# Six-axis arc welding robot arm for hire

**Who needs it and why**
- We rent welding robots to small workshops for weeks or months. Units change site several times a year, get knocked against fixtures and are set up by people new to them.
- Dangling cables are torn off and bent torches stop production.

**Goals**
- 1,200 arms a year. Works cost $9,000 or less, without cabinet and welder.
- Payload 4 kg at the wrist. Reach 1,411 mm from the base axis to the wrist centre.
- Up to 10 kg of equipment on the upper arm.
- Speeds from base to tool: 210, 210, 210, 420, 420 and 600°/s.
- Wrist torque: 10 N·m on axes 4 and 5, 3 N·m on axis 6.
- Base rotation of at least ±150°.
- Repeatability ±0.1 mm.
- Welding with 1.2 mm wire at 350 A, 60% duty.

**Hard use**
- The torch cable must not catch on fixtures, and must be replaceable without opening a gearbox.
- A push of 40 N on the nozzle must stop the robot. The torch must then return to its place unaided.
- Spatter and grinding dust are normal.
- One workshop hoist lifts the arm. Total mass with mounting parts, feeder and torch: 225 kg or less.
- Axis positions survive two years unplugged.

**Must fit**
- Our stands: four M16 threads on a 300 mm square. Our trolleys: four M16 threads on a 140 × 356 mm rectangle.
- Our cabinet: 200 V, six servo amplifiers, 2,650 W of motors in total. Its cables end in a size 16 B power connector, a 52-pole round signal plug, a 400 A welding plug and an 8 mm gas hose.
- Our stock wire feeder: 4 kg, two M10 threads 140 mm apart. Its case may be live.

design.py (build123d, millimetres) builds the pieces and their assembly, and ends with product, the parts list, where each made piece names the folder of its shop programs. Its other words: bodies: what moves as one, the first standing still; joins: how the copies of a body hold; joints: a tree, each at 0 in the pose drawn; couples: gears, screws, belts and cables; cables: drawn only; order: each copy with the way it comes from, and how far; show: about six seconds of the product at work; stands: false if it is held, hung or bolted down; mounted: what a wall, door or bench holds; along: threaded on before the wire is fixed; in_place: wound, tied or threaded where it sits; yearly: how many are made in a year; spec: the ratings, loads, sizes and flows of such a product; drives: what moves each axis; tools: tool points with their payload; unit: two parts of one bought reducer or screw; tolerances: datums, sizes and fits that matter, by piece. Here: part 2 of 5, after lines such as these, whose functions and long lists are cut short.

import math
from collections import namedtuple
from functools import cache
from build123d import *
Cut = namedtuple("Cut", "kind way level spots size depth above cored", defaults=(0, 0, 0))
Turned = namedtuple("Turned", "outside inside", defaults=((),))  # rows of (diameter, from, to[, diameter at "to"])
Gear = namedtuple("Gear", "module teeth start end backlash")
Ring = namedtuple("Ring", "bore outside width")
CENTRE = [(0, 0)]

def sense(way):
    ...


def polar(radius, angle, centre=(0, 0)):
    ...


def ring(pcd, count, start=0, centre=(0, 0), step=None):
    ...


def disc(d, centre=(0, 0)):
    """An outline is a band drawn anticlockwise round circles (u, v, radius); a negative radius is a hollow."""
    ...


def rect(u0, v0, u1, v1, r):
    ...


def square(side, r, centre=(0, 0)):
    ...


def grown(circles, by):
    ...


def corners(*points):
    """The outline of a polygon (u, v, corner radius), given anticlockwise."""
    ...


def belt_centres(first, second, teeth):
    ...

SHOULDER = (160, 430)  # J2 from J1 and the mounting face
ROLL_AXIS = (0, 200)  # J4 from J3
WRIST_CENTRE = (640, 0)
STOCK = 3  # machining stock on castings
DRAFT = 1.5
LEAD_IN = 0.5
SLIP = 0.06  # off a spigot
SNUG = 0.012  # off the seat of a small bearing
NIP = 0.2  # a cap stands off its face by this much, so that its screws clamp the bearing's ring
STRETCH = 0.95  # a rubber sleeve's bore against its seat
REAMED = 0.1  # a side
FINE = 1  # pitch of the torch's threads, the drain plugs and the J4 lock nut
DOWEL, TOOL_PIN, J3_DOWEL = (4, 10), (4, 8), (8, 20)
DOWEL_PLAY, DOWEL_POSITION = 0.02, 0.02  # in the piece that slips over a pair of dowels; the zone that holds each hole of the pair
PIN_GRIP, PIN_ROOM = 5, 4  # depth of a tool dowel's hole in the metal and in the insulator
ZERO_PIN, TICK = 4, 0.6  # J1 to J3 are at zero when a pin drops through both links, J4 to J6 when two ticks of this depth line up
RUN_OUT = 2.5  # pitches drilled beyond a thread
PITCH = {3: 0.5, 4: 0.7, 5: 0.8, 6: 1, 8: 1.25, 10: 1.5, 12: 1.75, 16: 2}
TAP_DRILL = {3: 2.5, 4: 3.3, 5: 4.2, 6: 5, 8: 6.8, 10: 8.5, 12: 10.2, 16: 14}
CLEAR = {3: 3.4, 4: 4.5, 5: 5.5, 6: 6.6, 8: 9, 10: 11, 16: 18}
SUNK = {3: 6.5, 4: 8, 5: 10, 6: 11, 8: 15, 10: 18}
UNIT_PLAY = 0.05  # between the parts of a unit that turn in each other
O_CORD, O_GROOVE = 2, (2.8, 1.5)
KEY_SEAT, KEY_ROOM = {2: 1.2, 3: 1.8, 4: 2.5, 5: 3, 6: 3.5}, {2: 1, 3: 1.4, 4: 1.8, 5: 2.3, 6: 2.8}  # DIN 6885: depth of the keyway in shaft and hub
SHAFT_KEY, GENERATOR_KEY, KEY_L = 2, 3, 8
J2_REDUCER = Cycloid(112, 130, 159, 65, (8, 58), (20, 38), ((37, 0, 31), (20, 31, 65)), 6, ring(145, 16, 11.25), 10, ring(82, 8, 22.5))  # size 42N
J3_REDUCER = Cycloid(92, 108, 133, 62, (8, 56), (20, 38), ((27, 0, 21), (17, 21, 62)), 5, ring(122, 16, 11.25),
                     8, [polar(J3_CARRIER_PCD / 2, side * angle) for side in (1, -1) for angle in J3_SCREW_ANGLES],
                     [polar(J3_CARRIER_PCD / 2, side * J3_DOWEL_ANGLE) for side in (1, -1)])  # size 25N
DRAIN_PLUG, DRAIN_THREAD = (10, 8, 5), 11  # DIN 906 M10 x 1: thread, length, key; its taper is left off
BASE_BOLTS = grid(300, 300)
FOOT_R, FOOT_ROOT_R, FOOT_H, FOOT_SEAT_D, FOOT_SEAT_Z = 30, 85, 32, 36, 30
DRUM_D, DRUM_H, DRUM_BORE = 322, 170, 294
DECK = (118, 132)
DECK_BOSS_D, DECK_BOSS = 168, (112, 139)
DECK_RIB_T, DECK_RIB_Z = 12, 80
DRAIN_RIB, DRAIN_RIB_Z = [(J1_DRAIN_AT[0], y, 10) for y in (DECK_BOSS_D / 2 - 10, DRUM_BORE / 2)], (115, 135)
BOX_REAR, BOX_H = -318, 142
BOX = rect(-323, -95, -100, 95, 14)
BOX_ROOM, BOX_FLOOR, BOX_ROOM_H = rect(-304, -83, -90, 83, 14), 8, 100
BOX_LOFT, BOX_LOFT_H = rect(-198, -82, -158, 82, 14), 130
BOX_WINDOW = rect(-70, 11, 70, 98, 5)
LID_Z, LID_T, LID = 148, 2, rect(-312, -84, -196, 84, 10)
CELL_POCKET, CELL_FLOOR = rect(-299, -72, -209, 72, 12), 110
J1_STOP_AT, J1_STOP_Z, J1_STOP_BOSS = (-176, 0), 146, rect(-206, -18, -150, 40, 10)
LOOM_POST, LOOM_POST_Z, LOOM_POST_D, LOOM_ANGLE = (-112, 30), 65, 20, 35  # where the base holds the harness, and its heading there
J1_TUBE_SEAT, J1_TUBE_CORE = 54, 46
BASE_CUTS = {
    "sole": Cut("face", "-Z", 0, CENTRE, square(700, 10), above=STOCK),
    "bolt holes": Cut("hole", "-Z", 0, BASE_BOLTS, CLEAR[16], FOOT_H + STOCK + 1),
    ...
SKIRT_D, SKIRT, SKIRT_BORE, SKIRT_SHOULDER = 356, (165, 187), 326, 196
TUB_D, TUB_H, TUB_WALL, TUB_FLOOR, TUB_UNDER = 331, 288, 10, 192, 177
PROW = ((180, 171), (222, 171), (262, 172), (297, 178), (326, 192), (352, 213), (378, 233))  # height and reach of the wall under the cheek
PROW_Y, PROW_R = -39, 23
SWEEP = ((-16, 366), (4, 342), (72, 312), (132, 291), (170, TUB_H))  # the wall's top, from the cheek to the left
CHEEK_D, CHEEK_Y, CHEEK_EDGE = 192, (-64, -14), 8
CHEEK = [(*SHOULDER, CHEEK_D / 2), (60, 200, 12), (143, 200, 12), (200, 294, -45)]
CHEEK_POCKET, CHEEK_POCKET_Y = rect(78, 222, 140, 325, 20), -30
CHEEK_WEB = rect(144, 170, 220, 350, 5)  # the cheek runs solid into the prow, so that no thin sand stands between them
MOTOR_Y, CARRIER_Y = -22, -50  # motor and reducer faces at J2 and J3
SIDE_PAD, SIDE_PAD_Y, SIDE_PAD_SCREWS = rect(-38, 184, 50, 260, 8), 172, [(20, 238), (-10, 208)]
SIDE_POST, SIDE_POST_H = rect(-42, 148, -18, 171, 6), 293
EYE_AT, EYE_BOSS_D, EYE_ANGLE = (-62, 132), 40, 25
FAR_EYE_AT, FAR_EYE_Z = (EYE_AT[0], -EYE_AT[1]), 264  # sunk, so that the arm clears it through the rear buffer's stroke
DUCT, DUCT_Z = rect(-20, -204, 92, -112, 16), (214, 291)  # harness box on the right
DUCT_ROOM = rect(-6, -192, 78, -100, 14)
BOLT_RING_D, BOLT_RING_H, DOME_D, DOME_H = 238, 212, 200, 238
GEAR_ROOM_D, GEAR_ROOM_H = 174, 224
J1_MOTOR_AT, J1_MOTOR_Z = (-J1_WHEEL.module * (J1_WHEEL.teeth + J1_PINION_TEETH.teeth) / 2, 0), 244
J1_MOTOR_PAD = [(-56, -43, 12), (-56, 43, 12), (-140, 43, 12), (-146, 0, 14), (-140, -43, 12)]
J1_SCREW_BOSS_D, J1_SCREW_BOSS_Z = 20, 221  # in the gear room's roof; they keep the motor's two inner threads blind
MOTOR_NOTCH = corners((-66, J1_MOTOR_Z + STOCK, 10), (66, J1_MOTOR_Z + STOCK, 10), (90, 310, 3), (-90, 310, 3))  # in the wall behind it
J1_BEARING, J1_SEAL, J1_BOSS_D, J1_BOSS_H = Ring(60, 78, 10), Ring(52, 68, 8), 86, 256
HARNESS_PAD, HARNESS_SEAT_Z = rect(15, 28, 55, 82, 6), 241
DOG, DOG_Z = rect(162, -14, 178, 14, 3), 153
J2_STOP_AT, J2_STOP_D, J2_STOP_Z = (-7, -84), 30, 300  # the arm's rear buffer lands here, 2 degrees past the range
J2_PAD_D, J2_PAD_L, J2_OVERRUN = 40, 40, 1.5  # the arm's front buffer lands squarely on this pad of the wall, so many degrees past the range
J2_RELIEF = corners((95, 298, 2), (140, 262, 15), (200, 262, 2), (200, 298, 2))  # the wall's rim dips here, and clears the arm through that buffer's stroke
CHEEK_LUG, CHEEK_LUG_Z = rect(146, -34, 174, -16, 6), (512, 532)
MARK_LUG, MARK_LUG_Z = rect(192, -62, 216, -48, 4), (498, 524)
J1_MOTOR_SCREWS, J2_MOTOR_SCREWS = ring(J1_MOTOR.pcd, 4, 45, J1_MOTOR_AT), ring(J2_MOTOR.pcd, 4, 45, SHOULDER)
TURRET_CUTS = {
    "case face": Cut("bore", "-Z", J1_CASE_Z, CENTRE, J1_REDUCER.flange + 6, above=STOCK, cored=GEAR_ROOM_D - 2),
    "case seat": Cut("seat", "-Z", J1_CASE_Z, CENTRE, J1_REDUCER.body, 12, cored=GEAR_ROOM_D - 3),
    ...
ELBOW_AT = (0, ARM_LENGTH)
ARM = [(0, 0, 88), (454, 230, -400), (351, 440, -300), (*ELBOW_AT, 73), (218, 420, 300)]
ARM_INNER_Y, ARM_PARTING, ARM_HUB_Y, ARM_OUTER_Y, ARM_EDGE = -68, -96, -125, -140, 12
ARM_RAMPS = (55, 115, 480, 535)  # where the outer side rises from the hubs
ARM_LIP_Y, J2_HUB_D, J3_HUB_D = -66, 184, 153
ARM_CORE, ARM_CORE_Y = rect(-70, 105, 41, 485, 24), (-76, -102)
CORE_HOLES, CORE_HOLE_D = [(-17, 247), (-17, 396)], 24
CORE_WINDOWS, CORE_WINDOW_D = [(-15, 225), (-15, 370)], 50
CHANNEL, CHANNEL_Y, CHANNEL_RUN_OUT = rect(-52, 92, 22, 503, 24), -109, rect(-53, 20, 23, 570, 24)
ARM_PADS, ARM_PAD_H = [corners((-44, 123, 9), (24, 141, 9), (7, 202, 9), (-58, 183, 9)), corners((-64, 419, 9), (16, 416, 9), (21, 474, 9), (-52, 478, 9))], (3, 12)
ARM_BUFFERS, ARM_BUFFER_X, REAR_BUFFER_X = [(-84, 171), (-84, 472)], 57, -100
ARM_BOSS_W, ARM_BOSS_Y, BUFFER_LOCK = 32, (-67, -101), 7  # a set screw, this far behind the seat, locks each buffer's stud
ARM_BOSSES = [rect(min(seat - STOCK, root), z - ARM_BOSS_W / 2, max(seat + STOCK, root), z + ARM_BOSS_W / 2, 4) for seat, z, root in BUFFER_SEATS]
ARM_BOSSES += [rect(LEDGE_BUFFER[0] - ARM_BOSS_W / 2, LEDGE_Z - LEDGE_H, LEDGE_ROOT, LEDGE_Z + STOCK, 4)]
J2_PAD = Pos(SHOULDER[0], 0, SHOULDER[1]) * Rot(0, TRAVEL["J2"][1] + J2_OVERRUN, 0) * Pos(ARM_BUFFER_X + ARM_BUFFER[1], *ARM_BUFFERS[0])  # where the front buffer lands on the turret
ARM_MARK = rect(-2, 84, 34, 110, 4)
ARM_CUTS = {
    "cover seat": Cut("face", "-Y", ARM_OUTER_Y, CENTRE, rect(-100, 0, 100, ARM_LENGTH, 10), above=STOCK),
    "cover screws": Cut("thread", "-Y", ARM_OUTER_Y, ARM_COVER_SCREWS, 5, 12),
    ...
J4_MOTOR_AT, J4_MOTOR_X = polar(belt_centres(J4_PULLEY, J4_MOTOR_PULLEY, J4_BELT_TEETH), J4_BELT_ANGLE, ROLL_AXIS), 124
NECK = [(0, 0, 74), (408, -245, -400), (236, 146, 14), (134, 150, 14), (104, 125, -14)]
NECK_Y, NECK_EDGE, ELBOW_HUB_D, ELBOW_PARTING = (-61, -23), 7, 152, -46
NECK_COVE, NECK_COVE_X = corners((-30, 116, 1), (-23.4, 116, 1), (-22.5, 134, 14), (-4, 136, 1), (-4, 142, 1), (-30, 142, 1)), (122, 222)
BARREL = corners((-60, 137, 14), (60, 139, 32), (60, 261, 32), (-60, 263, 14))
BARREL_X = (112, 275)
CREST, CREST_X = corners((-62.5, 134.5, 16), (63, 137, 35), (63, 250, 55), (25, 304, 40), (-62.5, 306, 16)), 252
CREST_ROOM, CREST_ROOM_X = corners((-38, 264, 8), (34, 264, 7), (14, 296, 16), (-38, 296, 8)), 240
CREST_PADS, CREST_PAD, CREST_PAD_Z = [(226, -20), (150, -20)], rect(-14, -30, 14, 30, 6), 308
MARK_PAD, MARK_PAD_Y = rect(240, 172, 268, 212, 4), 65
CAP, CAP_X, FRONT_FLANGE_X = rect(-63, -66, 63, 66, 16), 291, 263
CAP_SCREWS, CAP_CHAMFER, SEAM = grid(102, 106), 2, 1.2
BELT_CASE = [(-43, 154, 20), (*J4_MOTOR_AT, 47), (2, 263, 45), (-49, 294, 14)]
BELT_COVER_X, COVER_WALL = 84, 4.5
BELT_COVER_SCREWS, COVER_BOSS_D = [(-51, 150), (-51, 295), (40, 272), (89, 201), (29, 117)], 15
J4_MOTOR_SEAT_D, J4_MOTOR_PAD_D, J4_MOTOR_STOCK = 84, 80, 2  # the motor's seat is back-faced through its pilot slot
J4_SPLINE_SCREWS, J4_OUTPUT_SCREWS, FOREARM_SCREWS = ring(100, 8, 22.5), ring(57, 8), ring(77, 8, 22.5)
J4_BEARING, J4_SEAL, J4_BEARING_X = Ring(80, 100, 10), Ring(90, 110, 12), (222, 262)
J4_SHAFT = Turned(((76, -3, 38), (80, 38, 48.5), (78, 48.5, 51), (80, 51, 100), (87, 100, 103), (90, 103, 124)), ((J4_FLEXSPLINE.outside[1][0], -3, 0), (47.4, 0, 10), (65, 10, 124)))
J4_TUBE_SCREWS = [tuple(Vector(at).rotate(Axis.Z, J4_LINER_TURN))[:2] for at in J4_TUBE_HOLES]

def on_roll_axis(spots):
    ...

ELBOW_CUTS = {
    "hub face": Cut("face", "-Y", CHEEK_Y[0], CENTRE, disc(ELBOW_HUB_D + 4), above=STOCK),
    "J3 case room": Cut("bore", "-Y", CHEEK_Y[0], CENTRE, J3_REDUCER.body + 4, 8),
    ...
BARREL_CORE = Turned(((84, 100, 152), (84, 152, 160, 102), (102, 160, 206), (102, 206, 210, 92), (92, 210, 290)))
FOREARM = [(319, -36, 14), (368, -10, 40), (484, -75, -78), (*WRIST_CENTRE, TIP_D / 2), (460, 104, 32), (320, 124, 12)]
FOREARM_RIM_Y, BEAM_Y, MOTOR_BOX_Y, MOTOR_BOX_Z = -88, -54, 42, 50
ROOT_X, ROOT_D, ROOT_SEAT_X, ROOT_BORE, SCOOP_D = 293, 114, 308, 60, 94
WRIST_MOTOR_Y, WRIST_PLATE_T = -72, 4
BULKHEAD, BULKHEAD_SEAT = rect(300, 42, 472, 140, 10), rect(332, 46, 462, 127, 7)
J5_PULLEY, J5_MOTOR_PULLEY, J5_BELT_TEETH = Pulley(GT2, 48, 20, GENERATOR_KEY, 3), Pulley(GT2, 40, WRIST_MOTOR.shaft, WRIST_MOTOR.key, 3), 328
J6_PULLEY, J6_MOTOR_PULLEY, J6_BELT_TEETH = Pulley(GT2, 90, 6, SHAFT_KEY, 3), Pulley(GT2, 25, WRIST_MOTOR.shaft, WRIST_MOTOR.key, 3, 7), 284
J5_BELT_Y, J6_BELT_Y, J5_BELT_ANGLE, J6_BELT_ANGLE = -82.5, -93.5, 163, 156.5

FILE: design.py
J5_MOTOR_AT = polar(belt_centres(J5_PULLEY, J5_MOTOR_PULLEY, J5_BELT_TEETH), J5_BELT_ANGLE, WRIST_CENTRE)
J6_MOTOR_AT = polar(belt_centres(J6_PULLEY, J6_MOTOR_PULLEY, J6_BELT_TEETH), J6_BELT_ANGLE, WRIST_CENTRE)
WRIST_PLATE, WRIST_PLATE_SLOTS, WRIST_PLATE_SLOT = rect(-22, -35, 22, 35, 5), [(0, -28), (0, 28)], 5
MOTOR_WINDOW = rect(-32, -22, 25, 22, 7)
WRIST_PLATE_SCREWS = [(at[0] + u, at[1] + v) for at in (J5_MOTOR_AT, J6_MOTOR_AT) for u, v in WRIST_PLATE_SLOTS]
J5_SEAT_Y, TIP_FLOOR_Y = -68, -77.5
J5_HOUSING = Turned(((56, -8, 0), (90, 0, 10)), ((20 + 2 * UNIT_PLAY, -8, -3), (50, -3, 2), (74 + 2 * UNIT_PLAY, 2, 10)))  # size 20
J5_OUTPUT = Turned(((74, 2 + UNIT_PLAY, 16), (42, 16, 18)), ((49 + 2 * UNIT_PLAY, 2 + UNIT_PLAY, 5), (37, 5, 18)))
J5_GENERATOR = Turned(((20, -19, -3 + UNIT_PLAY), (49, -3 + UNIT_PLAY, 5 - UNIT_PLAY)), ((13 - SNUG, -19, -14), (11, -14, 0), (13 - SNUG, 0, 5 - UNIT_PLAY)))
J5_UNIT_SCREWS, CHEEK_SCREWS = ring(82, 12, 15), ring(64, 13, 45, step=22.5)
J5_OUTPUT_THREADS, GENERATOR_KEY_Z = (9, 16), 5
J5_BUFFER_AT = (566, 0)
BEAM_STEP = rect(598, 40, 604, 66, 2.5)  # faced level with the collar, since the wrist's cheek sweeps over it
J5_COLLAR_D, J5_COLLAR_Y = 101, -53
FOREARM_COVER_Y, FOREARM_COVER_SEAT_Y = -105, -96
FOREARM_COVER_SCREWS = [(319, 124), (316, 44), (317, -38), (392, -29), (486, 12), (580, -21), (682, 0), (584, 72), (480, 118)]
FOREARM_CUTS = {
    "rim": Cut("face", "-Y", FOREARM_RIM_Y, CENTRE, grown(FOREARM, 5), above=STOCK),
    "plate seat": Cut("pocket", "-Y", WRIST_MOTOR_Y, CENTRE, BULKHEAD_SEAT, above=STOCK),
    "plate screws": Cut("thread", "-Y", WRIST_MOTOR_Y, WRIST_PLATE_SCREWS, 4, 10),
    "cover screws": Cut("thread", "-Y", FOREARM_RIM_Y, FOREARM_COVER_SCREWS, 4, 10),
    "J5 collar": Cut("bore", "+Y", J5_COLLAR_Y, [WRIST_CENTRE], J5_COLLAR_D + 3, above=STOCK),
    "beam step": Cut("pocket", "+Y", J5_COLLAR_Y, CENTRE, grown(BEAM_STEP, 4), above=STOCK),
    "J5 unit seat": Cut("seat", "+Y", J5_COLLAR_Y, [WRIST_CENTRE], 90, J5_COLLAR_Y - J5_SEAT_Y),
    "J5 unit passage": Cut("bore", "+Y", J5_SEAT_Y, [WRIST_CENTRE], 62, 11),
    "J5 unit screws": Cut("thread", "+Y", J5_SEAT_Y, [(WRIST_CENTRE[0] + u, v) for u, v in J5_UNIT_SCREWS], 3, 7),
    "buffer": Cut("thread", "+Y", BEAM_Y, [J5_BUFFER_AT], 6, 12),
    "J4 zero mark": Cut("vee", "+Y", ROOT_D / 2, [(ROOT_X, 0, 0)], 10, TICK),
    "J5 zero mark": Cut("vee", "+Y", BEAM_Y, [(WRIST_CENTRE[0] - 53, 0, 180)], 8, TICK),
    "root face": Cut("face", "-X", ROOT_X, CENTRE, disc(ROOT_D + 4), above=STOCK),
    "root pilot": Cut("seat", "-X", ROOT_X, CENTRE, J4_SEAL.bore + SLIP, 3, cored=ROOT_BORE - 2 * STOCK - 1),
    "root bore": Cut("bore", "-X", ROOT_X + 3, CENTRE, ROOT_BORE, 15, cored=ROOT_BORE - 2 * STOCK - 1),
    "root screws": Cut("hole", "-X", ROOT_X + 3, FOREARM_SCREWS, CLEAR[6], 15),
    "root screw seat": Cut("back face", "+X", ROOT_SEAT_X, CENTRE, 90, above=2),
}
FOREARM_COVER_CUTS = {
    "rim": Cut("face", "+Y", FOREARM_RIM_Y, CENTRE, grown(FOREARM, 5), above=STOCK),
    "screws": Cut("hole", "+Y", FOREARM_RIM_Y, FOREARM_COVER_SCREWS, CLEAR[4], 9),
    "heads": Cut("spot", "-Y", FOREARM_COVER_SEAT_Y, FOREARM_COVER_SCREWS, SUNK[4], above=10),
}
BELT_COVER_SEAT_X = 93
BELT_COVER_CUTS = {
    "rim": Cut("face", "+X", BARREL_X[0], CENTRE, grown(BELT_CASE, 5), above=STOCK),
    "screws": Cut("hole", "+X", BARREL_X[0], BELT_COVER_SCREWS, CLEAR[4], 20),
    "heads": Cut("spot", "-X", BELT_COVER_SEAT_X, BELT_COVER_SCREWS, SUNK[4], above=10),
    "tube passage": Cut("bore", "-X", BELT_COVER_X, [ROLL_AXIS], J4_SHAFT.inside[1][0], 6),
    "tube screws": Cut("thread", "-X", BELT_COVER_X, on_roll_axis(J4_TUBE_SCREWS), 3, 7),
}

# ---------------------------------------------------------------- wrist and J6 gears

# The spur pair is of steel that is sold tempered to 30 HRC. The hollow wheel stays so and is hobbed last, on its ground journals, so no
# quench warps it; its flanks bear 390 MPa at the allowed 2.94 N m and 670 at the peak, of 760. The solid pinion, which meshes five times as
# often, has its teeth induction-hardened and its journals ground true to them. Cut for 0.04 of play, the pair is set to 0.03 by the
# eccentric, and the lapped bevels to 0.02 by their shims: 4 minutes of arc at the flange, or 0.05 each way at the wire.
SPUR_THINNED, BEVEL_THINNED, THROW, SHIM = 0.02, 0.01, 0.1, Ring(6.1, 8, 0.2)
J6_WHEEL, J6_PINION = Gear(0.8, 85, 46, 55, SPUR_THINNED), Gear(0.8, 17, 45, 56, SPUR_THINNED)
PINION_AT = (-J6_WHEEL.module * (J6_WHEEL.teeth + J6_PINION.teeth) / 2, 0)
BEVEL_MODULE, BEVEL_TEETH, BEVEL_FACE, BEVEL_BORE = 1, (15, 30), 5, 6
BEVEL_HUBS, BEVEL_NOSE = ((14, 22, 19, 3), (18, 16.8, 12.7, 4)), 8.4  # diameter, end and set screw from the apex, its thread
BEVEL_KEYWAYS = (13.4, 0)  # from the apex: that of the pinion stops short of its toe
WRIST_D, WRIST_X = 100, (28, 57, 90)
WRIST_CHEEK, WRIST_CHEEK_Y, CHEEK_SCREW_Y = [(0, 0, 47), (52, -29, 8), (52, 29, 8)], (-52, -38), -41
WRIST_BULGE, WRIST_BULGE_Y = [(0, 0, 27), (30, 0, 13)], -20
SMALL_BEARING, PINION_BEARING, J6_BEARING = Ring(6, 13, 5), Ring(8, 16, 5), Ring(50, 66, 8)
PINION_BEARING_X, J6_BEARING_X = 25, 68
J6_REAR_SEAL, J6_FRONT_SEAL, J6_REAR_SEAL_X = Ring(40, 52, 7), Ring(55, 68, 8), 33
J6_INPUT_SHAFT, PULLEY_SPACER = Turned(((BEVEL_BORE, -12, 35),)), Ring(6.1, 8, 2)
J6_INPUT_KEYS, J6_PINION_KEY = (-6.5, 28.5), 12  # their middles
J6_PINION_SHAFT = Turned(((6, 6, 17), (8, 17, 30), (10, 30, 45), (15.2, 45, 56), (8, 56, 57), (6, 57, 62)))
J6_SPINDLE = Turned(((40, 29, 46), (69.6, 46, 55), (55, 55, 68), (50, 68, 79)), ((34, 29, 79),))
J6_SLEEVE = Turned(((39, 26, 29), (34 - SLIP, 29, 79), (35, 79, 82, 33.2)), ((36, 26, 30, 31), (31, 30, 82)))  # guards the torch cable; its barb snaps over the spindle's end
LAND_BREAK = 0.1  # of the case's rim and the mouth of the pinion's bore, which leaves a land between them for the sealant
J6_CASE = Turned(((WRIST_D - 2 * LAND_BREAK, 57, 57 + LAND_BREAK, WRIST_D), (WRIST_D, 57 + LAND_BREAK, 88.5), (WRIST_D, 88.5, 90, 97)), ((61, 57, 78), (90, 78, 90)))
# Turned by its notches, the eccentric moves the spindle to or from the pinion; the retainer then clamps it through the bearing
ECCENTRIC_D = 72
J6_ECCENTRIC = Turned(((ECCENTRIC_D - SLIP, 66, 78),), ((61, 66, 78),))
WRIST_PORTS, WRIST_PORT_Z = [(49, 11), (62, 11)], 46  # grease inlet and outlet of the J6 gears
J6_RETAINER = Turned(((66 - SLIP, 76, 78 + NIP), (89.6, 78 + NIP, 90)), ((61, 76, 82), (68, 82, 90)))
FLANGE_X, FLANGE_SEAT_X, J6_CASE_SCREW_X = 102, 94, 34
TOOL_FLANGE = Turned(((55, 76, 91), (70, 91, FLANGE_X)), ((50 + SLIP, 76, 79 + NIP), (35.4, 79 + NIP, 83), (34, 83, 94), (50, 94, FLANGE_X)))  # 50 recess, eight M4 on 56, dowel 4
J6_CASE_SCREWS, J6_DOWELS = ring(87, 5, -120, step=60), ring(87, 2, 90)
RETAINER_SCREWS, FLANGE_SCREWS, TOOL_THREADS, TOOL_DOWEL = ring(79, 6, 30), ring(42, 6), ring(56, 8), ring(56, 1, 22.5)
FLANGE_DOWEL = ring(42, 1, 30)
PINION_MOUTH_X = WRIST_X[1] + LEAD_IN - LAND_BREAK  # this seat's lead-in begins ahead of the face
WRIST_CUTS = {
    "cheek face": Cut("face", "-Y", WRIST_CHEEK_Y[0], CENTRE, grown(WRIST_CHEEK, 5), above=STOCK),
    "bevel room": Cut("seat", "-Y", WRIST_CHEEK_Y[0], CENTRE, 42, 28),
    "cheek screws": Cut("hole", "-Y", WRIST_CHEEK_Y[0], CHEEK_SCREWS, CLEAR[3], 12),
    "cheek screw heads": Cut("spot", "+Y", CHEEK_SCREW_Y, CHEEK_SCREWS, SUNK[3], above=4),
    "front face": Cut("face", "+X", WRIST_X[1], CENTRE, square(130, 10), above=STOCK),
    "gear room": Cut("bore", "+X", WRIST_X[1], CENTRE, 73, 13),
    "seal seat": Cut("seat", "+X", 44, CENTRE, J6_REAR_SEAL.outside, 44 - J6_REAR_SEAL_X),
    "spindle passage": Cut("bore", "+X", J6_REAR_SEAL_X, CENTRE, 42, 8),
    "pinion bearing seat": Cut("seat", "+X", PINION_MOUTH_X, [PINION_AT], PINION_BEARING.outside - SNUG, PINION_MOUTH_X - PINION_BEARING_X),
    "pinion passage": Cut("hole", "+X", PINION_BEARING_X, [PINION_AT], 13, 7),
    "case screws": Cut("hole", "+X", WRIST_X[1], J6_CASE_SCREWS, CLEAR[4], 25),
    "dowels": Cut("dowel", "+X", WRIST_X[1], J6_DOWELS, DOWEL[0], 5),
    "case screw heads": Cut("spot", "-X", J6_CASE_SCREW_X, J6_CASE_SCREWS, SUNK[4], above=7),
    "zero mark": Cut("vee", "+Y", WRIST_CHEEK_Y[1], [(-38, 0, 180)], 9, TICK),
    "grease plug head": Cut("spot", "+Z", WRIST_PORT_Z, WRIST_PORTS[:1], SUNK[4], above=4),
    "grease plug": Cut("thread", "+Z", WRIST_PORT_Z, WRIST_PORTS[:1], 4, 13),
}
J6_CASE_CUTS = {
    "pinion bearing seat": Cut("seat", "-Z", WRIST_X[1], [PINION_AT], SMALL_BEARING.outside - SNUG, SMALL_BEARING.width),
    "pinion relief": Cut("spot", "-Z", WRIST_X[1] + SMALL_BEARING.width, [PINION_AT], 10, 1),
    "case screws": Cut("thread", "-Z", WRIST_X[1], J6_CASE_SCREWS, 4, 9),
    "dowels": Cut("dowel", "-Z", WRIST_X[1], J6_DOWELS, DOWEL[0] + DOWEL_PLAY, 6),
    "retainer screws": Cut("thread", "+Z", 78, RETAINER_SCREWS, 3, 7),
    "eccentric seat": Cut("seat", "+Z", 78, [(0, THROW)], ECCENTRIC_D, 12, cored=60),
    "grease plug head": Cut("spot", "+Y", WRIST_PORT_Z, [WRIST_PORTS[1][::-1]], SUNK[4], above=4),
    "grease plug": Cut("thread", "+Y", WRIST_PORT_Z, [WRIST_PORTS[1][::-1]], 4, 19),
}
J6_ECCENTRIC_CUTS = {
    "bearing seat": Cut("seat", "+Z", 78, [(0, -THROW)], J6_BEARING.outside, 78 - J6_BEARING_X, cored=60),
    "notches": Cut("bore", "+Z", 78, ring(69, 2), 5, 1.5),
}
J6_RETAINER_CUTS = {
    "screws": Cut("hole", "+Z", WRIST_X[2], RETAINER_SCREWS, CLEAR[3], 13),
    "heads": Cut("spot", "+Z", WRIST_X[2], RETAINER_SCREWS, SUNK[3], 5),
    "zero mark": Cut("vee", "+Z", WRIST_X[2], [(36, 0, 0)], 7, TICK),
}
J6_INPUT_CUTS = {
    "keyways": Cut("keyway", "+X", BEVEL_BORE / 2, [(0, z) for z in J6_INPUT_KEYS], [(*at, SHAFT_KEY / 2) for at in ring(KEY_L - SHAFT_KEY, 2, 90)], KEY_SEAT[SHAFT_KEY], above=0.1),
}
J6_PINION_CUTS = {"keyway": J6_INPUT_CUTS["keyways"]._replace(spots=[(0, J6_PINION_KEY)])}
J6_SPINDLE_CUTS = {"flange screws": Cut("thread", "+Z", 79, FLANGE_SCREWS, 4, 12), "dowel": Cut("dowel", "+Z", 79, FLANGE_DOWEL, DOWEL[0], 5)}
TOOL_FLANGE_CUTS = {
    "spindle screws": Cut("hole", "+Z", FLANGE_SEAT_X, FLANGE_SCREWS, CLEAR[4], 16),
    "tool threads": Cut("thread", "+Z", FLANGE_X, TOOL_THREADS, 4, 7.5),
    "tool dowel": Cut("dowel", "+Z", FLANGE_X, TOOL_DOWEL, TOOL_PIN[0], PIN_GRIP),
    "spindle dowel": Cut("dowel", "+Z", FLANGE_SEAT_X, FLANGE_DOWEL, DOWEL[0], 16),
    "zero mark": Cut("vee", "+X", TOOL_FLANGE.outside[1][0] / 2, [(0, TOOL_FLANGE.outside[1][1], 90)], 8, TICK),
}

# ---------------------------------------------------------------- shock sensor and torch

# The spring presses the three vees of the sensor plate on three balls in the cap with 390 N, so the torch returns to one place.
# It holds 4.6 to 9.2 N m, five times the moment of the torch's weight or more: 16 to 32 N at the nozzle tip it,
# a switch opens within 1.6 degrees, and the body stops it at 5.
SENSOR_D, SENSOR_X, SENSOR_STOP_X, HOLDER_X = 72, (108, 133, 142), 130, 135
SENSOR_PILOT, HOLDER_SPIGOT, HUB_X, LAMINATE_TIGHT = 66, 30, 168, 0.08
INSULATOR = Turned(((50 - SLIP, 99, FLANGE_X), (SENSOR_D, FLANGE_X, 106 - NIP), (SENSOR_PILOT - SLIP, 106 - NIP, 108)), ((33, 99, 108),))
SENSOR_BODY = Turned(((SENSOR_D, 106, 114), (70, 114, 117), (SENSOR_D, 117, 133)), ((SENSOR_PILOT, 106, 108), (41, 108, SENSOR_STOP_X), (55.2, SENSOR_STOP_X, 133)))
SENSOR_FLUTE = (24, 2)  # diameter, depth
SENSOR_CAP = Turned(((SENSOR_D, 133, 142), (60, 142, 147.5), (60.8, 147.5, 150, 59.5)), ((54.6, 133, 143), (38, 143, 150)))  # the boot grips behind its bead
BALL_D, BALL_R, BALL_X, BALL_ANGLES, VEE_X = 6, 23.5, 144, (60, 180, 300), 142.5
BALLS = [polar(BALL_R, angle) for angle in BALL_ANGLES]
SENSOR_PLATE = Turned(((52.4, HOLDER_X, 141.5, 54), (54, 141.5, VEE_X), (36, VEE_X, HUB_X)), ((HOLDER_SPIGOT, HOLDER_X, HUB_X),))
HOLDER_ENDS, TORCH_SOCKET_D, COVER_THREAD, COVER_X = (HOLDER_X + 5, 192), 25, 32, 182
TORCH_HOLDER = Turned(
    ((HOLDER_SPIGOT + LAMINATE_TIGHT, HOLDER_ENDS[0], HUB_X), (36, HUB_X, COVER_X), (30.4, COVER_X, 184), (COVER_THREAD, 184, HOLDER_ENDS[1])),
    ((TORCH_SOCKET_D, *HOLDER_ENDS),),
)
BOOT = Turned(
    ((69, 142, 157, 68), (63, 157, 168, 62), (54, 168, 181, 53), (50, 181, 201, 49), (49, 201, 209, 41), (41, 209, 230, 40)),
    ((60 * STRETCH, 142, 150), (60 * STRETCH, 150, 178, 45), (45, 178, 199, 44), (44, 199, 207, 37), (37, 207, 224, 36 * STRETCH), (36 * STRETCH, 224, 230)),
)
BOOT_BEAD, BOOT_BEAD_H = 4.5, 1.8  # a round rib ahead of each step
SPRING_WIRE, SPRING_D, SPRING_COILS, SPRING_FREE, SPRING_FITTED = 3.8, 40, 3, 53, HOLDER_X - SENSOR_X[0]
SENSOR_SCREWS, SENSOR_CAP_SCREWS, SENSOR_DOWELS, SENSOR_SCREW_X = ring(56, 4), ring(63, 4, 30), ring(63, 2, 60), 116
# No metal crosses the insulator: each screw stands in a shoulder bush, and the dowels of flange and body end in blind holes half a turn apart
SENSOR_BUSH, SENSOR_PIN = Turned(((6, SENSOR_X[0] + NIP, 114), (9.5, 114, SENSOR_SCREW_X)), ((4.2, SENSOR_X[0] + NIP, SENSOR_SCREW_X),)), [(-u, -v) for u, v in TOOL_DOWEL]
SWITCH_ANGLES, SWITCH = (135, 315), Turned(((4, 114, 119), (5, 119, 129), (2, 129, HOLDER_X - 0.2)))  # screwed in or out to set them
SWITCHES = [polar(25, angle) for angle in SWITCH_ANGLES]
KEY_X, KEY_R, KEY_PLAY = 137.5, 24, 0.4  # a dowel in the cap keeps the vees under the balls while the plate is lifted
TORCH_TUBE, TORCH_WALL, TORCH_START, NECK_THREAD = 14, 2.5, 214, (10, 15)  # the conductor, 90 mm2
NECK_SLEEVE, NECK_JACKET = (16, 1, 10.5, 0), (18, 1, 20, 4)  # diameter, wall, and how far each stops short of the conductor's two ends
TORCH_STRAIGHTS, TORCH_BEND_R, TORCH_ANGLE = (86, 33), 60, 45
TORCH_BEND_END = polar(TORCH_BEND_R, TORCH_ANGLE - 90, (TORCH_STRAIGHTS[0], TORCH_BEND_R))
TORCH_END = polar(TORCH_STRAIGHTS[1], TORCH_ANGLE, TORCH_BEND_END)
TORCH_MOUTH = Pos(TORCH_END[0], 0, TORCH_END[1]) * Rot(0, 90 - TORCH_ANGLE, 0)
# The neck is silver-brazed into a shank, whose head the M22 x 1 nut draws on the socket's face with 4 kN at 15 N m. That face carries the current
# and sets the tool point; the pilot centres the neck, a pin in its slot clocks it, and an O-ring round it, squeezed 25%, seals the gas
TORCH_SOCKET_X, NUT_THREAD, SHANK_ENDS, NECK_PIN_X, GAS_RING_X = (150, 210), 22, (184, 224), 187, 197
PILOT_PLAY, BRAZE_GAP, GAS_RING_BORE = 0.03, 0.1, round(TORCH_TUBE - 2 * O_GROOVE[1])
GAS_GROOVE = (GAS_RING_X - O_GROOVE[0] / 2, GAS_RING_X + O_GROOVE[0] / 2)
TORCH_SOCKET = Turned(
    ((TORCH_SOCKET_D + LAMINATE_TIGHT, TORCH_SOCKET_X[0], HOLDER_ENDS[1]), (28, HOLDER_ENDS[1], 197), (20.4, 197, 199), (NUT_THREAD, 199, TORCH_SOCKET_X[1])),
    ((TAP_DRILL[12], *TORCH_SOCKET_X),),
)
NECK_SHANK = Turned(
    ((TORCH_TUBE - PILOT_PLAY, SHANK_ENDS[0], GAS_GROOVE[0]), (GAS_RING_BORE, *GAS_GROOVE), (TORCH_TUBE - PILOT_PLAY, GAS_GROOVE[1], TORCH_SOCKET_X[1]), (20.5, TORCH_SOCKET_X[1], SHANK_ENDS[1])),
    ((7, *SHANK_ENDS),),
)
NECK_NUT, NECK_NUT_FLATS = Turned(((30, 200, 228),), ((NUT_THREAD, 200, 213), (NUT_THREAD - FINE, 213, SHANK_ENDS[1]), (16.4, SHANK_ENDS[1], 228))), 27

# The holder's nose screws on over the live nut.
NUT_COVER = Turned(((36, COVER_X, 233), (36, 233, 238, 26), (26, 238, 246)), ((COVER_THREAD, COVER_X, 195), (COVER_THREAD - FINE, 195, 229), (19, 229, 246)))
CABLE_END = Turned(((22, 102, TORCH_SOCKET_X[0]), (12, TORCH_SOCKET_X[0], 165)), ((7, 102, 165),))
TORCH_GUARD_D = 30
TORCH_CABLE_D = 18
INSULATOR_CUTS = {
    "screws": Cut("hole", "+Z", SENSOR_X[0], SENSOR_SCREWS, CLEAR[4], 7),
    "body dowel": Cut("socket", "+Z", SENSOR_X[0], SENSOR_PIN, TOOL_PIN[0], PIN_ROOM),
    "flange dowel": Cut("socket", "-Z", FLANGE_X, TOOL_DOWEL, TOOL_PIN[0], PIN_ROOM),
    "lead slot": Cut("pocket", "+Z", SENSOR_X[0], CENTRE, [(*at, 2.6) for at in SWITCHES], 4),
}
SENSOR_BODY_CUTS = {
    "screws": Cut("hole", "+Z", SENSOR_X[1], SENSOR_SCREWS, 6.2, 26),
    "bush seats": Cut("spot", "+Z", SENSOR_X[1], SENSOR_SCREWS, 10, SENSOR_X[1] - SENSOR_BUSH.outside[1][1]),
    "cap screws": Cut("thread", "+Z", SENSOR_X[1], SENSOR_CAP_SCREWS, 3, 8),
    "switches": Cut("thread", "+Z", SENSOR_STOP_X, SWITCHES, 5, 13),
    "switch leads": Cut("hole", "+Z", SENSOR_X[1], SWITCHES, TAP_DRILL[5], 26),
    "cap dowels": Cut("dowel", "+Z", SENSOR_X[1], SENSOR_DOWELS, DOWEL[0], 5),
    "flutes": Cut("bore", "+Z", SENSOR_X[1], ring(SENSOR_D + SENSOR_FLUTE[0] - 2 * SENSOR_FLUTE[1], 4, 45), SENSOR_FLUTE[0], SENSOR_X[1] - SENSOR_BODY.outside[1][1]),
    "tool dowel": Cut("dowel", "-Z", SENSOR_X[0], SENSOR_PIN, TOOL_PIN[0], PIN_GRIP),
}
SENSOR_CAP_CUTS = {
    "screws": Cut("hole", "+Z", SENSOR_X[2], SENSOR_CAP_SCREWS, CLEAR[3], 10),
    "heads": Cut("spot", "+Z", SENSOR_X[2], SENSOR_CAP_SCREWS, SUNK[3], 3.5, above=8),
    "dowels": Cut("dowel", "-Z", SENSOR_X[1], SENSOR_DOWELS, DOWEL[0] + DOWEL_PLAY, 6),
    "ball seats": Cut("socket", "-Z", SENSOR_CAP.inside[1][1], BALLS, BALL_D, BALL_X + BALL_D / 2 - SENSOR_CAP.inside[1][1]),
    "key": Cut("dowel", "+X", SENSOR_D / 2, [(0, KEY_X)], DOWEL[0], 11),
}
SENSOR_PLATE_CUTS = {
    "vees": Cut("vee", "+Z", VEE_X, [(*polar(BALL_R - 2, angle), angle) for angle in BALL_ANGLES], 9, VEE_X - BALL_X + BALL_D / math.sqrt(2)),
    "keyway": Cut("pocket", "-Z", HOLDER_X, CENTRE, [(r, 0, DOWEL[0] / 2 + KEY_PLAY) for r in (KEY_R, KEY_R + 6)], VEE_X - HOLDER_X + 0.5),
}
TORCH_SOCKET_CUTS = {
    "cable end": Cut("thread", "-Z", TORCH_SOCKET_X[0], CENTRE, 12, 19),
    "neck seat": Cut("seat", "+Z", TORCH_SOCKET_X[1], CENTRE, TORCH_TUBE, TORCH_SOCKET_X[1] - SHANK_ENDS[0] + 1, cored=TAP_DRILL[12]),
    "neck pin": Cut("dowel", "+X", TORCH_SOCKET.outside[0][0] / 2, [(0, NECK_PIN_X)], TOOL_PIN[0], 8),
}
NECK_SHANK_CUTS = {
    "tube seat": Cut("seat", "+Z", SHANK_ENDS[1], CENTRE, TORCH_TUBE + BRAZE_GAP, SHANK_ENDS[1] - TORCH_START),
    "slot": Cut("pocket", "+X", TORCH_TUBE / 2, CENTRE, [(0, x, (TOOL_PIN[0] + PILOT_PLAY) / 2) for x in (SHANK_ENDS[0] - 3, NECK_PIN_X + 1)], 4.5, above=0.1),
}
NECK_NUT_CUTS = {f"flat {way}": Cut("pocket", way, sense(way) * NECK_NUT_FLATS / 2, CENTRE, rect(-14, 216, 14, 234, 4.5), above=1.5) for way in ("+X", "-X")}
# From the neck's end. Diffuser, bush and nozzle screw on in turn: M10, M12 and M18 x 1.
DIFFUSER = Turned(((NECK_THREAD[0], -12, -2), (8.6, -2, 0), (TORCH_TUBE, 0, 6), (10.4, 6, 8), (12, 8, 30), (10, 30, 50)), ((TAP_DRILL[6], -12, 50),))
DIFFUSER_CUTS = {
    "gas way": Cut("spot", "-Z", -12, CENTRE, 6.5, 49),
    "tip thread": Cut("thread", "+Z", 50, CENTRE, 6, 10),
    "gas holes": Cut("hole", "+X", 5, [(0, 35)], 2.5, 11),
}
CONTACT_TIP = Turned(((6, 43, 50), (8, 50, 64), (8, 64, 72, 5)), ((1.3, 43, 72),))
NOZZLE_BUSH = Turned(((22, -9, 10), (18, 10, 30)), ((18.6, -9, 0.5), (14.4, 0.5, 6), (12, 6, 30)))  # its skirt covers the diffuser's collar and the jacket's end
NOZZLE = Turned(((22, 10, 50), (22, 50, 74, 17)), ((18, 10, 33), (17, 33, 56), (17, 56, 68, 15), (15, 68, 74)))

# ---------------------------------------------------------------- sketches and features that pieces share

WAYS = {"+X": (1, 0, 0), "-X": (-1, 0, 0), "+Y": (0, 1, 0), "-Y": (0, -1, 0), "+Z": (0, 0, 1), "-Z": (0, 0, -1)}
STANDING = (Align.CENTER, Align.CENTER, Align.MIN)


def across(axis, level):
    return {"X": Plane.YZ.offset(level), "Y": Plane.XZ.offset(-level), "Z": Plane.XY.offset(level)}[axis[-1]]


def point(axis, level, spot=(0, 0)):
    place = list(spot)
    place.insert("XYZ".index(axis[-1]), level)
    return tuple(place)


def put(way, level, spot=(0, 0), spin=0):
    """Stands a piece's z axis on a face."""
    return Location(Plane(point(way, level, spot), (0, 1, 0) if way[1] == "X" else (1, 0, 0), WAYS[way])) * Rot(0, 0, spin)


def arcs(circles):
    """Start, middle and end of the arc that the band makes on each circle."""
    normals = [math.degrees(math.atan2(b[1] - a[1], b[0] - a[0]) - math.acos((a[2] - b[2]) / math.dist(a[:2], b[:2]))) for a, b in zip(circles, circles[1:] + circles[:1])]
    for (u, v, r), first, last in zip(circles, normals[-1:] + normals[:-1], normals):
        turn = (last - first) % 360 if r > 0 else -((first - last) % 360)
        yield [polar(r, first + share * turn, (u, v)) for share in (0, 0.5, 1)]


def outline(circles):
    if len(circles) == 1:
        return Face(Wire.make_circle(circles[0][2], Plane((*circles[0][:2], 0))))
    bends = list(arcs(circles))
    return Face(Wire([edge for bend, after in zip(bends, bends[1:] + bends[:1]) for edge in (Edge.make_three_point_arc(*bend), Edge.make_line(bend[2], after[0]))]))


def prism(axis, start, end, circles, mode=Mode.ADD):
    return extrude(across(axis, start) * outline(circles), end - start, dir=WAYS["+" + axis[-1]], mode=mode)


def rim(builder, axis, level):
    return builder.edges().filter_by(lambda edge: all(abs(tuple(edge @ t)["XYZ".index(axis)] - level) < 1e-3 for t in (0, 0.3, 0.6, 1)))


def drafted(axis, start, end, circles, edge=0, draft=DRAFT):
    """A cast block that narrows from start to end, where its edge is rounded."""
    with BuildPart() as block:
        narrow = grown(circles, -abs(end - start) * math.tan(math.radians(draft)))
        if draft:
            loft([across(axis, start) * outline(circles), across(axis, end) * outline(narrow)], ruled=True)
        else:
            prism(axis, start, end, circles)
        if edge:
            fillet(rim(block, axis, end), edge)
    return block.part


def blend(builder, body, radius, chosen=lambda box: True):
    """Joins a body to a casting, with a fillet where they meet."""
    add(body)
    fillet(builder.edges(Select.NEW).filter_by(lambda edge: chosen(edge.bounding_box())), radius)


def contour(rows, side, lead=LEAD_IN):
    """Points (radius, z) along turned steps, outside (1) or inside (-1), with a lead-in on each edge that stands out."""
    ends = [((row[0] / 2, row[1]), (row[-1 if len(row) > 3 else 0] / 2, row[2])) for row in rows]
    line = []
    for k, (first, last) in enumerate(ends):
        for (r, z), other, way in ((first, k - 1, 1), (last, k + 1, -1)):
            inner = 0 <= other < len(rows)
            step = side * (r - ends[other][way > 0][0]) if inner else math.inf
            grooved = 0 < other < len(rows) - 1 and rows[other - 1][0] == rows[other + 1][0] and side * (rows[other][0] - rows[k][0]) < 0 and side > 0
            c = min(lead, step, (last[1] - first[1]) / 3) if first[0] == last[0] and not grooved else 0
            line += [(r - side * c, z), (r, z + way * c)][::way] if c > 0 else [(r, z)]
    return [p for p, before in zip(line, [None] + line) if not before or math.dist(p, before) > 1e-6]


def lead_of(turned):
    """Thin tubes and small pins take a smaller lead-in."""
    walls = [(turned.outside[k][0] - (turned.inside[k][0] if turned.inside else 0)) / 2 for k in (0, -1)]
    return LEAD_IN if min(walls) > 3 else 0.3


def half_section(turned):
    outer = contour(turned.outside, 1, lead_of(turned))
    inner = contour(turned.inside, -1, lead_of(turned)) if turned.inside else [(0, outer[0][1]), (0, outer[-1][1])]
    return Plane.XZ * Face(Wire.make_polygon(outer + inner[::-1]))


def cutter(cut):
    """Half the section of what a round cut takes away, with the face at z = 0."""
    r = cut.size / 2
    if cut.kind == "thread":
        core, drilled = TAP_DRILL[cut.size] / 2, cut.depth + RUN_OUT * PITCH[cut.size]
        line = [(r, cut.above), (r, -cut.depth), (core, -cut.depth), (core, -drilled), (0, -drilled - core * math.tan(math.radians(20)))]
    elif cut.kind == "drain":
        mouth, core, drilled, cone = DRAIN_PLUG[0] / 2, (DRAIN_PLUG[0] - FINE) / 2, DRAIN_THREAD + RUN_OUT * FINE, math.tan(math.radians(20))
        step = [(core, -drilled), (r, -drilled - (core - r) * cone)] if r < core else []
        line = [(mouth, 2), (mouth, -DRAIN_THREAD), (core, -DRAIN_THREAD), *step, (r, -cut.depth), (0, -cut.depth - r * cone)]
    elif cut.kind == "dowel":
        line = [(r, 0), (r, -cut.depth), (r - REAMED, -cut.depth), (r - REAMED, -cut.depth - 1)]
    elif cut.kind == "socket":
        line = [(r, 0), (r, LEAD_IN - cut.depth), (r - REAMED, LEAD_IN - cut.depth), (r - REAMED, -cut.depth)]
    elif cut.kind == "seat":
        line = [(r + LEAD_IN, 0), (r, -LEAD_IN), (r, -cut.depth)]
    else:
        line = [(r, cut.above and cut.above + 0.5), (r, -cut.depth)]
    return Plane.XZ * Face(Wire.make_polygon([(0, line[0][1]), *line] + [(0, line[-1][1])] * (line[-1][0] > 0)))


def vee(length, depth):
    """What a 90 degree point takes away along x, with the face at z = 0."""
    half = [(0, 0, -depth), (0, depth + NIP, NIP), (0, 0, NIP)]
    with BuildPart() as groove:
        extrude(Face(Wire.make_polygon([*half[:2], (0, -depth - NIP, NIP)])), length, dir=(1, 0, 0))
        with Locations(Location(), Pos(length, 0) * Rot(0, 0, 180)):
            add(Solid.revolve(Face(Wire.make_polygon(half)), 180, Axis.Z))
    return groove.part


def machine(cuts):
    """Cuts faces, pockets, keyways, vees, bores, holes and threads into the piece that is being built."""
    for cut in cuts.values():
        if cut.kind in ("face", "pocket", "keyway"):
            top, floor = cut.level + sense(cut.way) * (cut.above and cut.above + 0.5), cut.level - sense(cut.way) * cut.depth
            for du, dv in cut.spots:
                prism(cut.way, floor, top, [(u + du, v + dv, r) for u, v, r in cut.size], Mode.SUBTRACT)
        elif cut.kind == "vee":
            tool = vee(cut.size, cut.depth)
            with Locations(*[Plane(point(cut.way, cut.level, start), point(cut.way, 0, polar(1, angle)), WAYS[cut.way]) for *start, angle in cut.spots]):
                add(tool, mode=Mode.SUBTRACT)
        else:
            tool = Solid.revolve(cutter(cut), 360, Axis.Z)
            with Locations(*[put(cut.way, cut.level, spot) for spot in cut.spots]):
                add(tool, mode=Mode.SUBTRACT)


def holes(spots, d, start, end):
    with Locations(*[(u, v, start) for u, v in spots]):
        Cylinder(d / 2, end - start, align=STANDING, mode=Mode.SUBTRACT)


def hexagon(flats, level=0):
    return Face(Wire.make_polygon([(*at, level) for at in ring(flats / math.cos(math.pi / 6), 6)]))


def flank(module, teeth, backlash, count=5):
    """Radius and half angle of an involute tooth of 20 degrees, from root to tip."""
    pitch = module * teeth / 2
    base, root, tip = pitch * math.cos(math.radians(20)), pitch - 1.25 * module, pitch + module
    involute = lambda r: math.tan(a := math.acos(min(base / r, 1))) - a
    low = max(base, root)
    radii = [root] * (root < base) + [low + (tip - low) * k / (count - 1) for k in range(count)]
    return [(r, math.degrees((math.pi * module / 2 - backlash) / (2 * pitch) + involute(pitch) - involute(r))) for r in radii]


def tooth_gaps(gear):
    """The gaps of a spur gear that has a tooth on +x."""
    side = [polar(r, half - 180 / gear.teeth) for r, half in flank(gear.module, gear.teeth, gear.backlash)]
    other, beyond = [(u, -v) for u, v in side], (side[-1][0] + gear.module, 0)
    edges = [Edge.make_line(side[0], other[0]), Edge.make_line(side[-1], beyond), Edge.make_line(other[-1], beyond)]
    for line in (side, other):
        edges += [Edge.make_spline([Vector(p) for p in line[-5:]])] + [Edge.make_line(*line[:2])] * (len(line) > 5)
    gap = Face(Wire(edges))
    return [Pos(0, 0, gear.start) * Rot(0, 0, (k + 0.5) * 360 / gear.teeth) * gap for k in range(gear.teeth)]


# ---------------------------------------------------------------- castings: outer body, raw casting, machined piece


@cache
def base_body():
    with BuildPart() as body:
        add(drafted("Z", -STOCK, DRUM_H + STOCK, disc(DRUM_D), draft=1))
        blend(body, drafted("Z", -STOCK, BOX_H, BOX, 5, 1), 8, lambda box: box.max.Z > 0)
        for u, v in BASE_BOLTS[:2]:
            blend(body, drafted("Z", -STOCK, FOOT_H + STOCK, [(u, v, FOOT_R), (0, 0, FOOT_ROOT_R), (-u, -v, FOOT_R), (0, 0, FOOT_ROOT_R)], 6), 7, lambda box: box.max.Z > 0)
        add(drafted("Z", BOX_H - 5, LID_Z + STOCK, grown(LID, 1)))
        add(drafted("Z", BOX_H - 5, J1_STOP_Z + STOCK, J1_STOP_BOSS))
    return body.part


@cache
def base_room():
    """The hollow under the deck, with the boss and ribs that hang into it"""
    with BuildPart() as room:
        add(drafted("Z", -STOCK, DECK[0], disc(DRUM_BORE), 10, 1))
        add(drafted("Z", DECK[1], DECK_BOSS[0], disc(DECK_BOSS_D), 3), mode=Mode.SUBTRACT)
        for angle in (45, 135, 225, 315):
            rib = [(*polar(r, angle), DECK_RIB_T / 2) for r in (DECK_BOSS_D / 2 - 4, DRUM_BORE / 2 + 4)]
            add(drafted("Z", DECK[1], DECK_RIB_Z, rib, 3), mode=Mode.SUBTRACT)
        add(drafted("Z", DECK[1], DRAIN_RIB_Z[0], DRAIN_RIB, 2), mode=Mode.SUBTRACT)
        add(drafted("Z", BOX_FLOOR, BOX_ROOM_H, BOX_ROOM, 8, 1))
        add(drafted("Z", BOX_FLOOR, BOX_LOFT_H, BOX_LOFT, 6, 1))
        add(drafted("Z", DECK[1], LOOM_POST_Z - STOCK, disc(LOOM_POST_D, LOOM_POST)), mode=Mode.SUBTRACT)
    return room.part


@cache
def base_casting():
    with BuildPart() as casting:
        add(base_body())
        add(drafted("Z", DRUM_H + STOCK, DECK[1], disc(DRUM_BORE), 8), mode=Mode.SUBTRACT)
        add(drafted("Z", DECK[0], DECK_BOSS[1], disc(DECK_BOSS_D), 3))
        add(drafted("Z", DECK[0], DRAIN_RIB_Z[1], DRAIN_RIB, 2))
        add(base_room(), mode=Mode.SUBTRACT)
        add(drafted("Z", LID_Z + STOCK, CELL_FLOOR + STOCK, CELL_POCKET, 3), mode=Mode.SUBTRACT)
        prism("X", BOX_REAR - 10, BOX_REAR + 30, BOX_WINDOW, Mode.SUBTRACT)
        holes(CENTRE, J1_TUBE_CORE, *DECK_BOSS)
    return casting.part


def make_base():
    with BuildPart() as base:
        add(base_casting())
        machine(BASE_CUTS)
    return base.part


def tub(wall=0):
    """The turret's round wall, which swells forward into a prow under the cheek."""
    sections = []
    for z, reach in PROW:
        lean = (z - PROW[0][0]) * math.tan(math.radians(1))
        sections.append(across("Z", z) * outline([(0, 0, TUB_D / 2 - wall + (lean if wall else -lean)), (reach - PROW_R, PROW_Y, PROW_R - wall)]))
    with BuildPart() as body:
        loft(sections)
    return body.part


@cache
def turret_casting():
    with BuildPart() as hollow:
        add(tub(TUB_WALL + 3))
        prism("Y", CHEEK_Y[0] + 1, CHEEK_Y[1], CHEEK_WEB, Mode.SUBTRACT)
    with BuildPart() as wall:
        add(tub())
        prism("Y", ARM_OUTER_Y, CHEEK_Y[0] + 1, J2_RELIEF, Mode.SUBTRACT)
        add(J2_PAD * drafted("X", J2_PAD_L, 0, disc(J2_PAD_D), 2, 3))
        add(hollow.part, mode=Mode.SUBTRACT)
        with BuildSketch(Plane.YZ):
            with BuildLine():
                Spline(*SWEEP, tangents=((1, -1.6), (1, 0)))
                Polyline(SWEEP[-1], (SWEEP[-1][0], SHOULDER[1]), (SWEEP[0][0], SHOULDER[1]), SWEEP[0])
            make_face()
        extrude(amount=SKIRT_D, mode=Mode.SUBTRACT)
        prism("Z", TUB_H, SHOULDER[1], rect(-SKIRT_D, -SKIRT_D, 40, SKIRT_D, 5), Mode.SUBTRACT)
        prism("Z", TUB_H, SHOULDER[1], rect(0, -SKIRT_D, SKIRT_D, CHEEK_Y[0] + 1, 5), Mode.SUBTRACT)
        prism("X", -SKIRT_D, 0, MOTOR_NOTCH, Mode.SUBTRACT)
    with BuildPart() as cheek:
        prism("Y", CHEEK_Y[0] + 1, CHEEK_Y[1], CHEEK)
        fillet(rim(cheek, "Y", CHEEK_Y[1]), CHEEK_EDGE)
        prism("Y", CHEEK_Y[0] - STOCK, CHEEK_Y[0] + 1, disc(CHEEK_D - 2, SHOULDER))
    with BuildPart() as casting:
        with BuildSketch(Plane.XZ):
            Polygon((0, SKIRT[0]), (SKIRT_D / 2, SKIRT[0]), (SKIRT_D / 2 - 1, SKIRT[1]), (TUB_D / 2 - 4, SKIRT_SHOULDER), (TUB_D / 2 - 20, TUB_FLOOR), (0, TUB_FLOOR), align=None)
            fillet(vertices().sort_by(Axis.X)[-2], 4)
        revolve(axis=Axis.Z)
        blend(casting, drafted("Z", SKIRT[1], BOLT_RING_H, disc(BOLT_RING_D), 6), 5)
        blend(casting, drafted("Z", SKIRT[1], DOME_H, disc(DOME_D), 12), 5)
        blend(casting, drafted("Z", SKIRT[1], J1_BOSS_H, disc(J1_BOSS_D + 3), 3), 4)
        add(wall.part)
        add(cheek.part)
        add(drafted("Y", CHEEK_Y[0], CHEEK_POCKET_Y, CHEEK_POCKET, 8, 3), mode=Mode.SUBTRACT)
        add(drafted("Z", SKIRT[1], J1_MOTOR_Z + STOCK, J1_MOTOR_PAD))
        add(drafted("Z", GEAR_ROOM_H, HARNESS_SEAT_Z + STOCK, HARNESS_PAD))
        add(drafted("Y", SIDE_PAD_Y - 25, SIDE_PAD_Y, SIDE_PAD, 3))
        add(drafted("Z", SKIRT[1] - 2, SIDE_POST_H, SIDE_POST, 3, 1))
        for at in (EYE_AT, FAR_EYE_AT):
            add(drafted("Z", SKIRT[1], TUB_H + STOCK, disc(EYE_BOSS_D, at), draft=2))
        add(drafted("Z", SKIRT[1], J2_STOP_Z, disc(J2_STOP_D, J2_STOP_AT), 2, 1))
        add(drafted("Z", *CHEEK_LUG_Z, CHEEK_LUG, 2, 8))
        add(drafted("Z", *MARK_LUG_Z, MARK_LUG, 2, 3))
        add(drafted("Z", DUCT_Z[1] + STOCK, DUCT_Z[0], DUCT, 10, draft=0))  # formed by a core
        add(drafted("Z", DUCT_Z[1] + STOCK, DUCT_Z[0] + TUB_WALL, DUCT_ROOM, 6), mode=Mode.SUBTRACT)
        add(drafted("Z", SKIRT[0], TUB_UNDER, disc(SKIRT_BORE), 3), mode=Mode.SUBTRACT)
        add(drafted("Z", SKIRT[0], GEAR_ROOM_H, disc(GEAR_ROOM_D), 3), mode=Mode.SUBTRACT)
        for at in J1_MOTOR_SCREWS[::3]:
            add(drafted("Z", GEAR_ROOM_H, J1_SCREW_BOSS_Z, disc(J1_SCREW_BOSS_D, at), 2, 15))
        add(drafted("Z", SKIRT[0], DOG_Z, DOG, 1))
        prism("Z", SKIRT[0], TUB_UNDER + 1, rect(DOG[0][0] - 3, DOG[0][1] - 3, DOG[1][0], DOG[2][1] + 3, 3))
    return casting.part


def make_turret():
    with BuildPart() as turret:
        add(turret_casting())
        machine(TURRET_CUTS)
    return turret.part


@cache
def lower_arm_body():
    top, (z0, z1, z2, z3) = ARM_OUTER_Y - STOCK, ARM_RAMPS
    ramp = corners((0, -150, 5), (0, 750, 5), (ARM_HUB_Y, 750, 5), (ARM_HUB_Y, z3, 80), (top, z2, 80), (top, z1, 80), (ARM_HUB_Y, z0, 80), (ARM_HUB_Y, -150, 5))
    with BuildPart() as body:
        add(drafted("Y", ARM_PARTING, top - 5, ARM))
        prism("X", -150, 150, ramp, Mode.INTERSECT)
        fillet(body.edges().filter_by(lambda edge: edge.bounding_box().max.Y < ARM_HUB_Y + 1), ARM_EDGE)
        add(drafted("Y", ARM_PARTING, ARM_INNER_Y, ARM, ARM_EDGE))
        for d, at in ((J2_HUB_D, (0, 0)), (J3_HUB_D, ELBOW_AT)):
            add(drafted("Y", ARM_PARTING, ARM_LIP_Y + STOCK, disc(d, at)))
            add(drafted("Y", ARM_PARTING, ARM_PARTING - 8, disc(d, at), draft=40))
        for pad, height in zip(ARM_PADS, ARM_PAD_H):
            add(drafted("Y", ARM_INNER_Y - 2, ARM_INNER_Y + height, pad, 2, 15))
        add(drafted("Y", ARM_INNER_Y - 2, ARM_LIP_Y + STOCK, ARM_MARK, draft=5))
        for boss in ARM_BOSSES:
            for side in ARM_BOSS_Y:
                add(drafted("Y", ARM_PARTING, side, boss, 3, 1))
    return body.part


@cache
def lower_arm_room():
    """The cored box between the hubs"""
    with BuildPart() as room:
        prism("Y", *ARM_CORE_Y, ARM_CORE)
        fillet(rim(room, "Y", ARM_CORE_Y[0]) + rim(room, "Y", ARM_CORE_Y[1]), 6)
        for at in ARM_BUFFERS:
            prism("X", ARM_BUFFER_X - 24, ARM_BUFFER_X, disc(20, at), Mode.SUBTRACT)
        for at in CORE_HOLES:
            prism("Y", ARM_CORE_Y[0], ARM_INNER_Y + 1, disc(CORE_HOLE_D, at))
        for at in CORE_WINDOWS:
            prism("Y", CHANNEL_Y - 1, ARM_CORE_Y[1], disc(CORE_WINDOW_D, at))
    return room.part


@cache
def lower_arm_block():
    with BuildPart() as block:
        add(lower_arm_body())
        add(drafted("Y", ARM_OUTER_Y - 5, CHANNEL_Y, CHANNEL, 5), mode=Mode.SUBTRACT)
        add(drafted("Y", ARM_OUTER_Y - 5, ARM_HUB_Y - 1, CHANNEL_RUN_OUT), mode=Mode.SUBTRACT)
        for unit, at in ((J2_REDUCER, (0, 0)), (J3_REDUCER, ELBOW_AT)):
            add(drafted("Y", ARM_LIP_Y + STOCK, CARRIER_Y - unit.length + 1, disc(unit.body - 2 * STOCK, at), 4), mode=Mode.SUBTRACT)
    return block.part


@cache
def lower_arm_casting():
    with BuildPart() as casting:
        add(lower_arm_block())
        add(lower_arm_room(), mode=Mode.SUBTRACT)
    return casting.part


def make_lower_arm():
    with BuildPart() as arm:
        add(lower_arm_casting())
        machine(ARM_CUTS)
    return arm.part


@cache
def elbow_housing_casting():
    rear, front = BARREL_X[0] - STOCK, BARREL_X[1] + STOCK
    with BuildPart() as casting:
        prism("X", rear, J4_MOTOR_X, BELT_CASE)
        fillet(rim(casting, "X", J4_MOTOR_X), 3)
        blend(casting, drafted("X", rear, CREST_X, CREST, 5, 0.3), 4, lambda box: box.max.X > BARREL_X[0] and box.min.Y > NECK_Y[1] + 3)
        add(drafted("X", J4_MOTOR_X, J4_MOTOR_X + J4_MOTOR_STOCK, disc(J4_MOTOR_PAD_D, J4_MOTOR_AT)))
        prism("X", rear, front, BARREL)
        prism("X", *NECK_COVE_X, NECK_COVE)
        add(drafted("X", front, FRONT_FLANGE_X, on_roll_axis(CAP), 3, 0.5))
        for side, face in zip(NECK_Y, (CHEEK_Y[0] - STOCK, MOTOR_Y + STOCK)):
            add(drafted("Y", ELBOW_PARTING, side, NECK, NECK_EDGE))
            add(drafted("Y", ELBOW_PARTING, face, disc(ELBOW_HUB_D), 6))
        for u, v in CREST_PADS:
            add(drafted("Z", CREST_PAD_Z - 10, CREST_PAD_Z + STOCK, [(u + a, v + b, r) for a, b, r in CREST_PAD], draft=5))
        add(drafted("Y", MARK_PAD_Y - 8, MARK_PAD_Y, MARK_PAD, 1.5, 5))
        with Locations(put("+X", 0, ROLL_AXIS)):
            add(Solid.revolve(half_section(BARREL_CORE), 360, Axis.Z), mode=Mode.SUBTRACT)
        add(drafted("X", rear, CREST_ROOM_X, CREST_ROOM, 4, 0.5), mode=Mode.SUBTRACT)
    return casting.part


def make_elbow_housing():
    with BuildPart() as housing:
        add(elbow_housing_casting())
        machine(ELBOW_CUTS)
    return housing.part

def cover_shell(axis, seat, crown, circles, edge, draft, bosses):
    """A cast cover with a boss at each screw."""
    way = math.copysign(1, crown - seat)
    start = seat - way * STOCK
    circles = grown(circles, STOCK * math.tan(math.radians(draft)))
    with BuildPart() as room:
        add(drafted(axis, start, crown - way * COVER_WALL, grown(circles, -COVER_WALL), edge - COVER_WALL, draft))
        for at in bosses:
            add(drafted(axis, crown, start - way, disc(COVER_BOSS_D + 1, at)), mode=Mode.SUBTRACT)
    with BuildPart() as shell:
        add(drafted(axis, start, crown, circles, edge, draft))
        add(room.part, mode=Mode.SUBTRACT)
    return shell.part


@cache
def belt_cover_casting():
    return cover_shell("X", BARREL_X[0], BELT_COVER_X, BELT_CASE, 9, 2, BELT_COVER_SCREWS)


def make_belt_cover():
    with BuildPart() as cover:
        add(belt_cover_casting())
        machine(BELT_COVER_CUTS)
        chamfer(cover.faces().group_by(Axis.X)[-1].sort_by(SortBy.AREA)[-1].outer_wire().edges(), SEAM)
    return cover.part
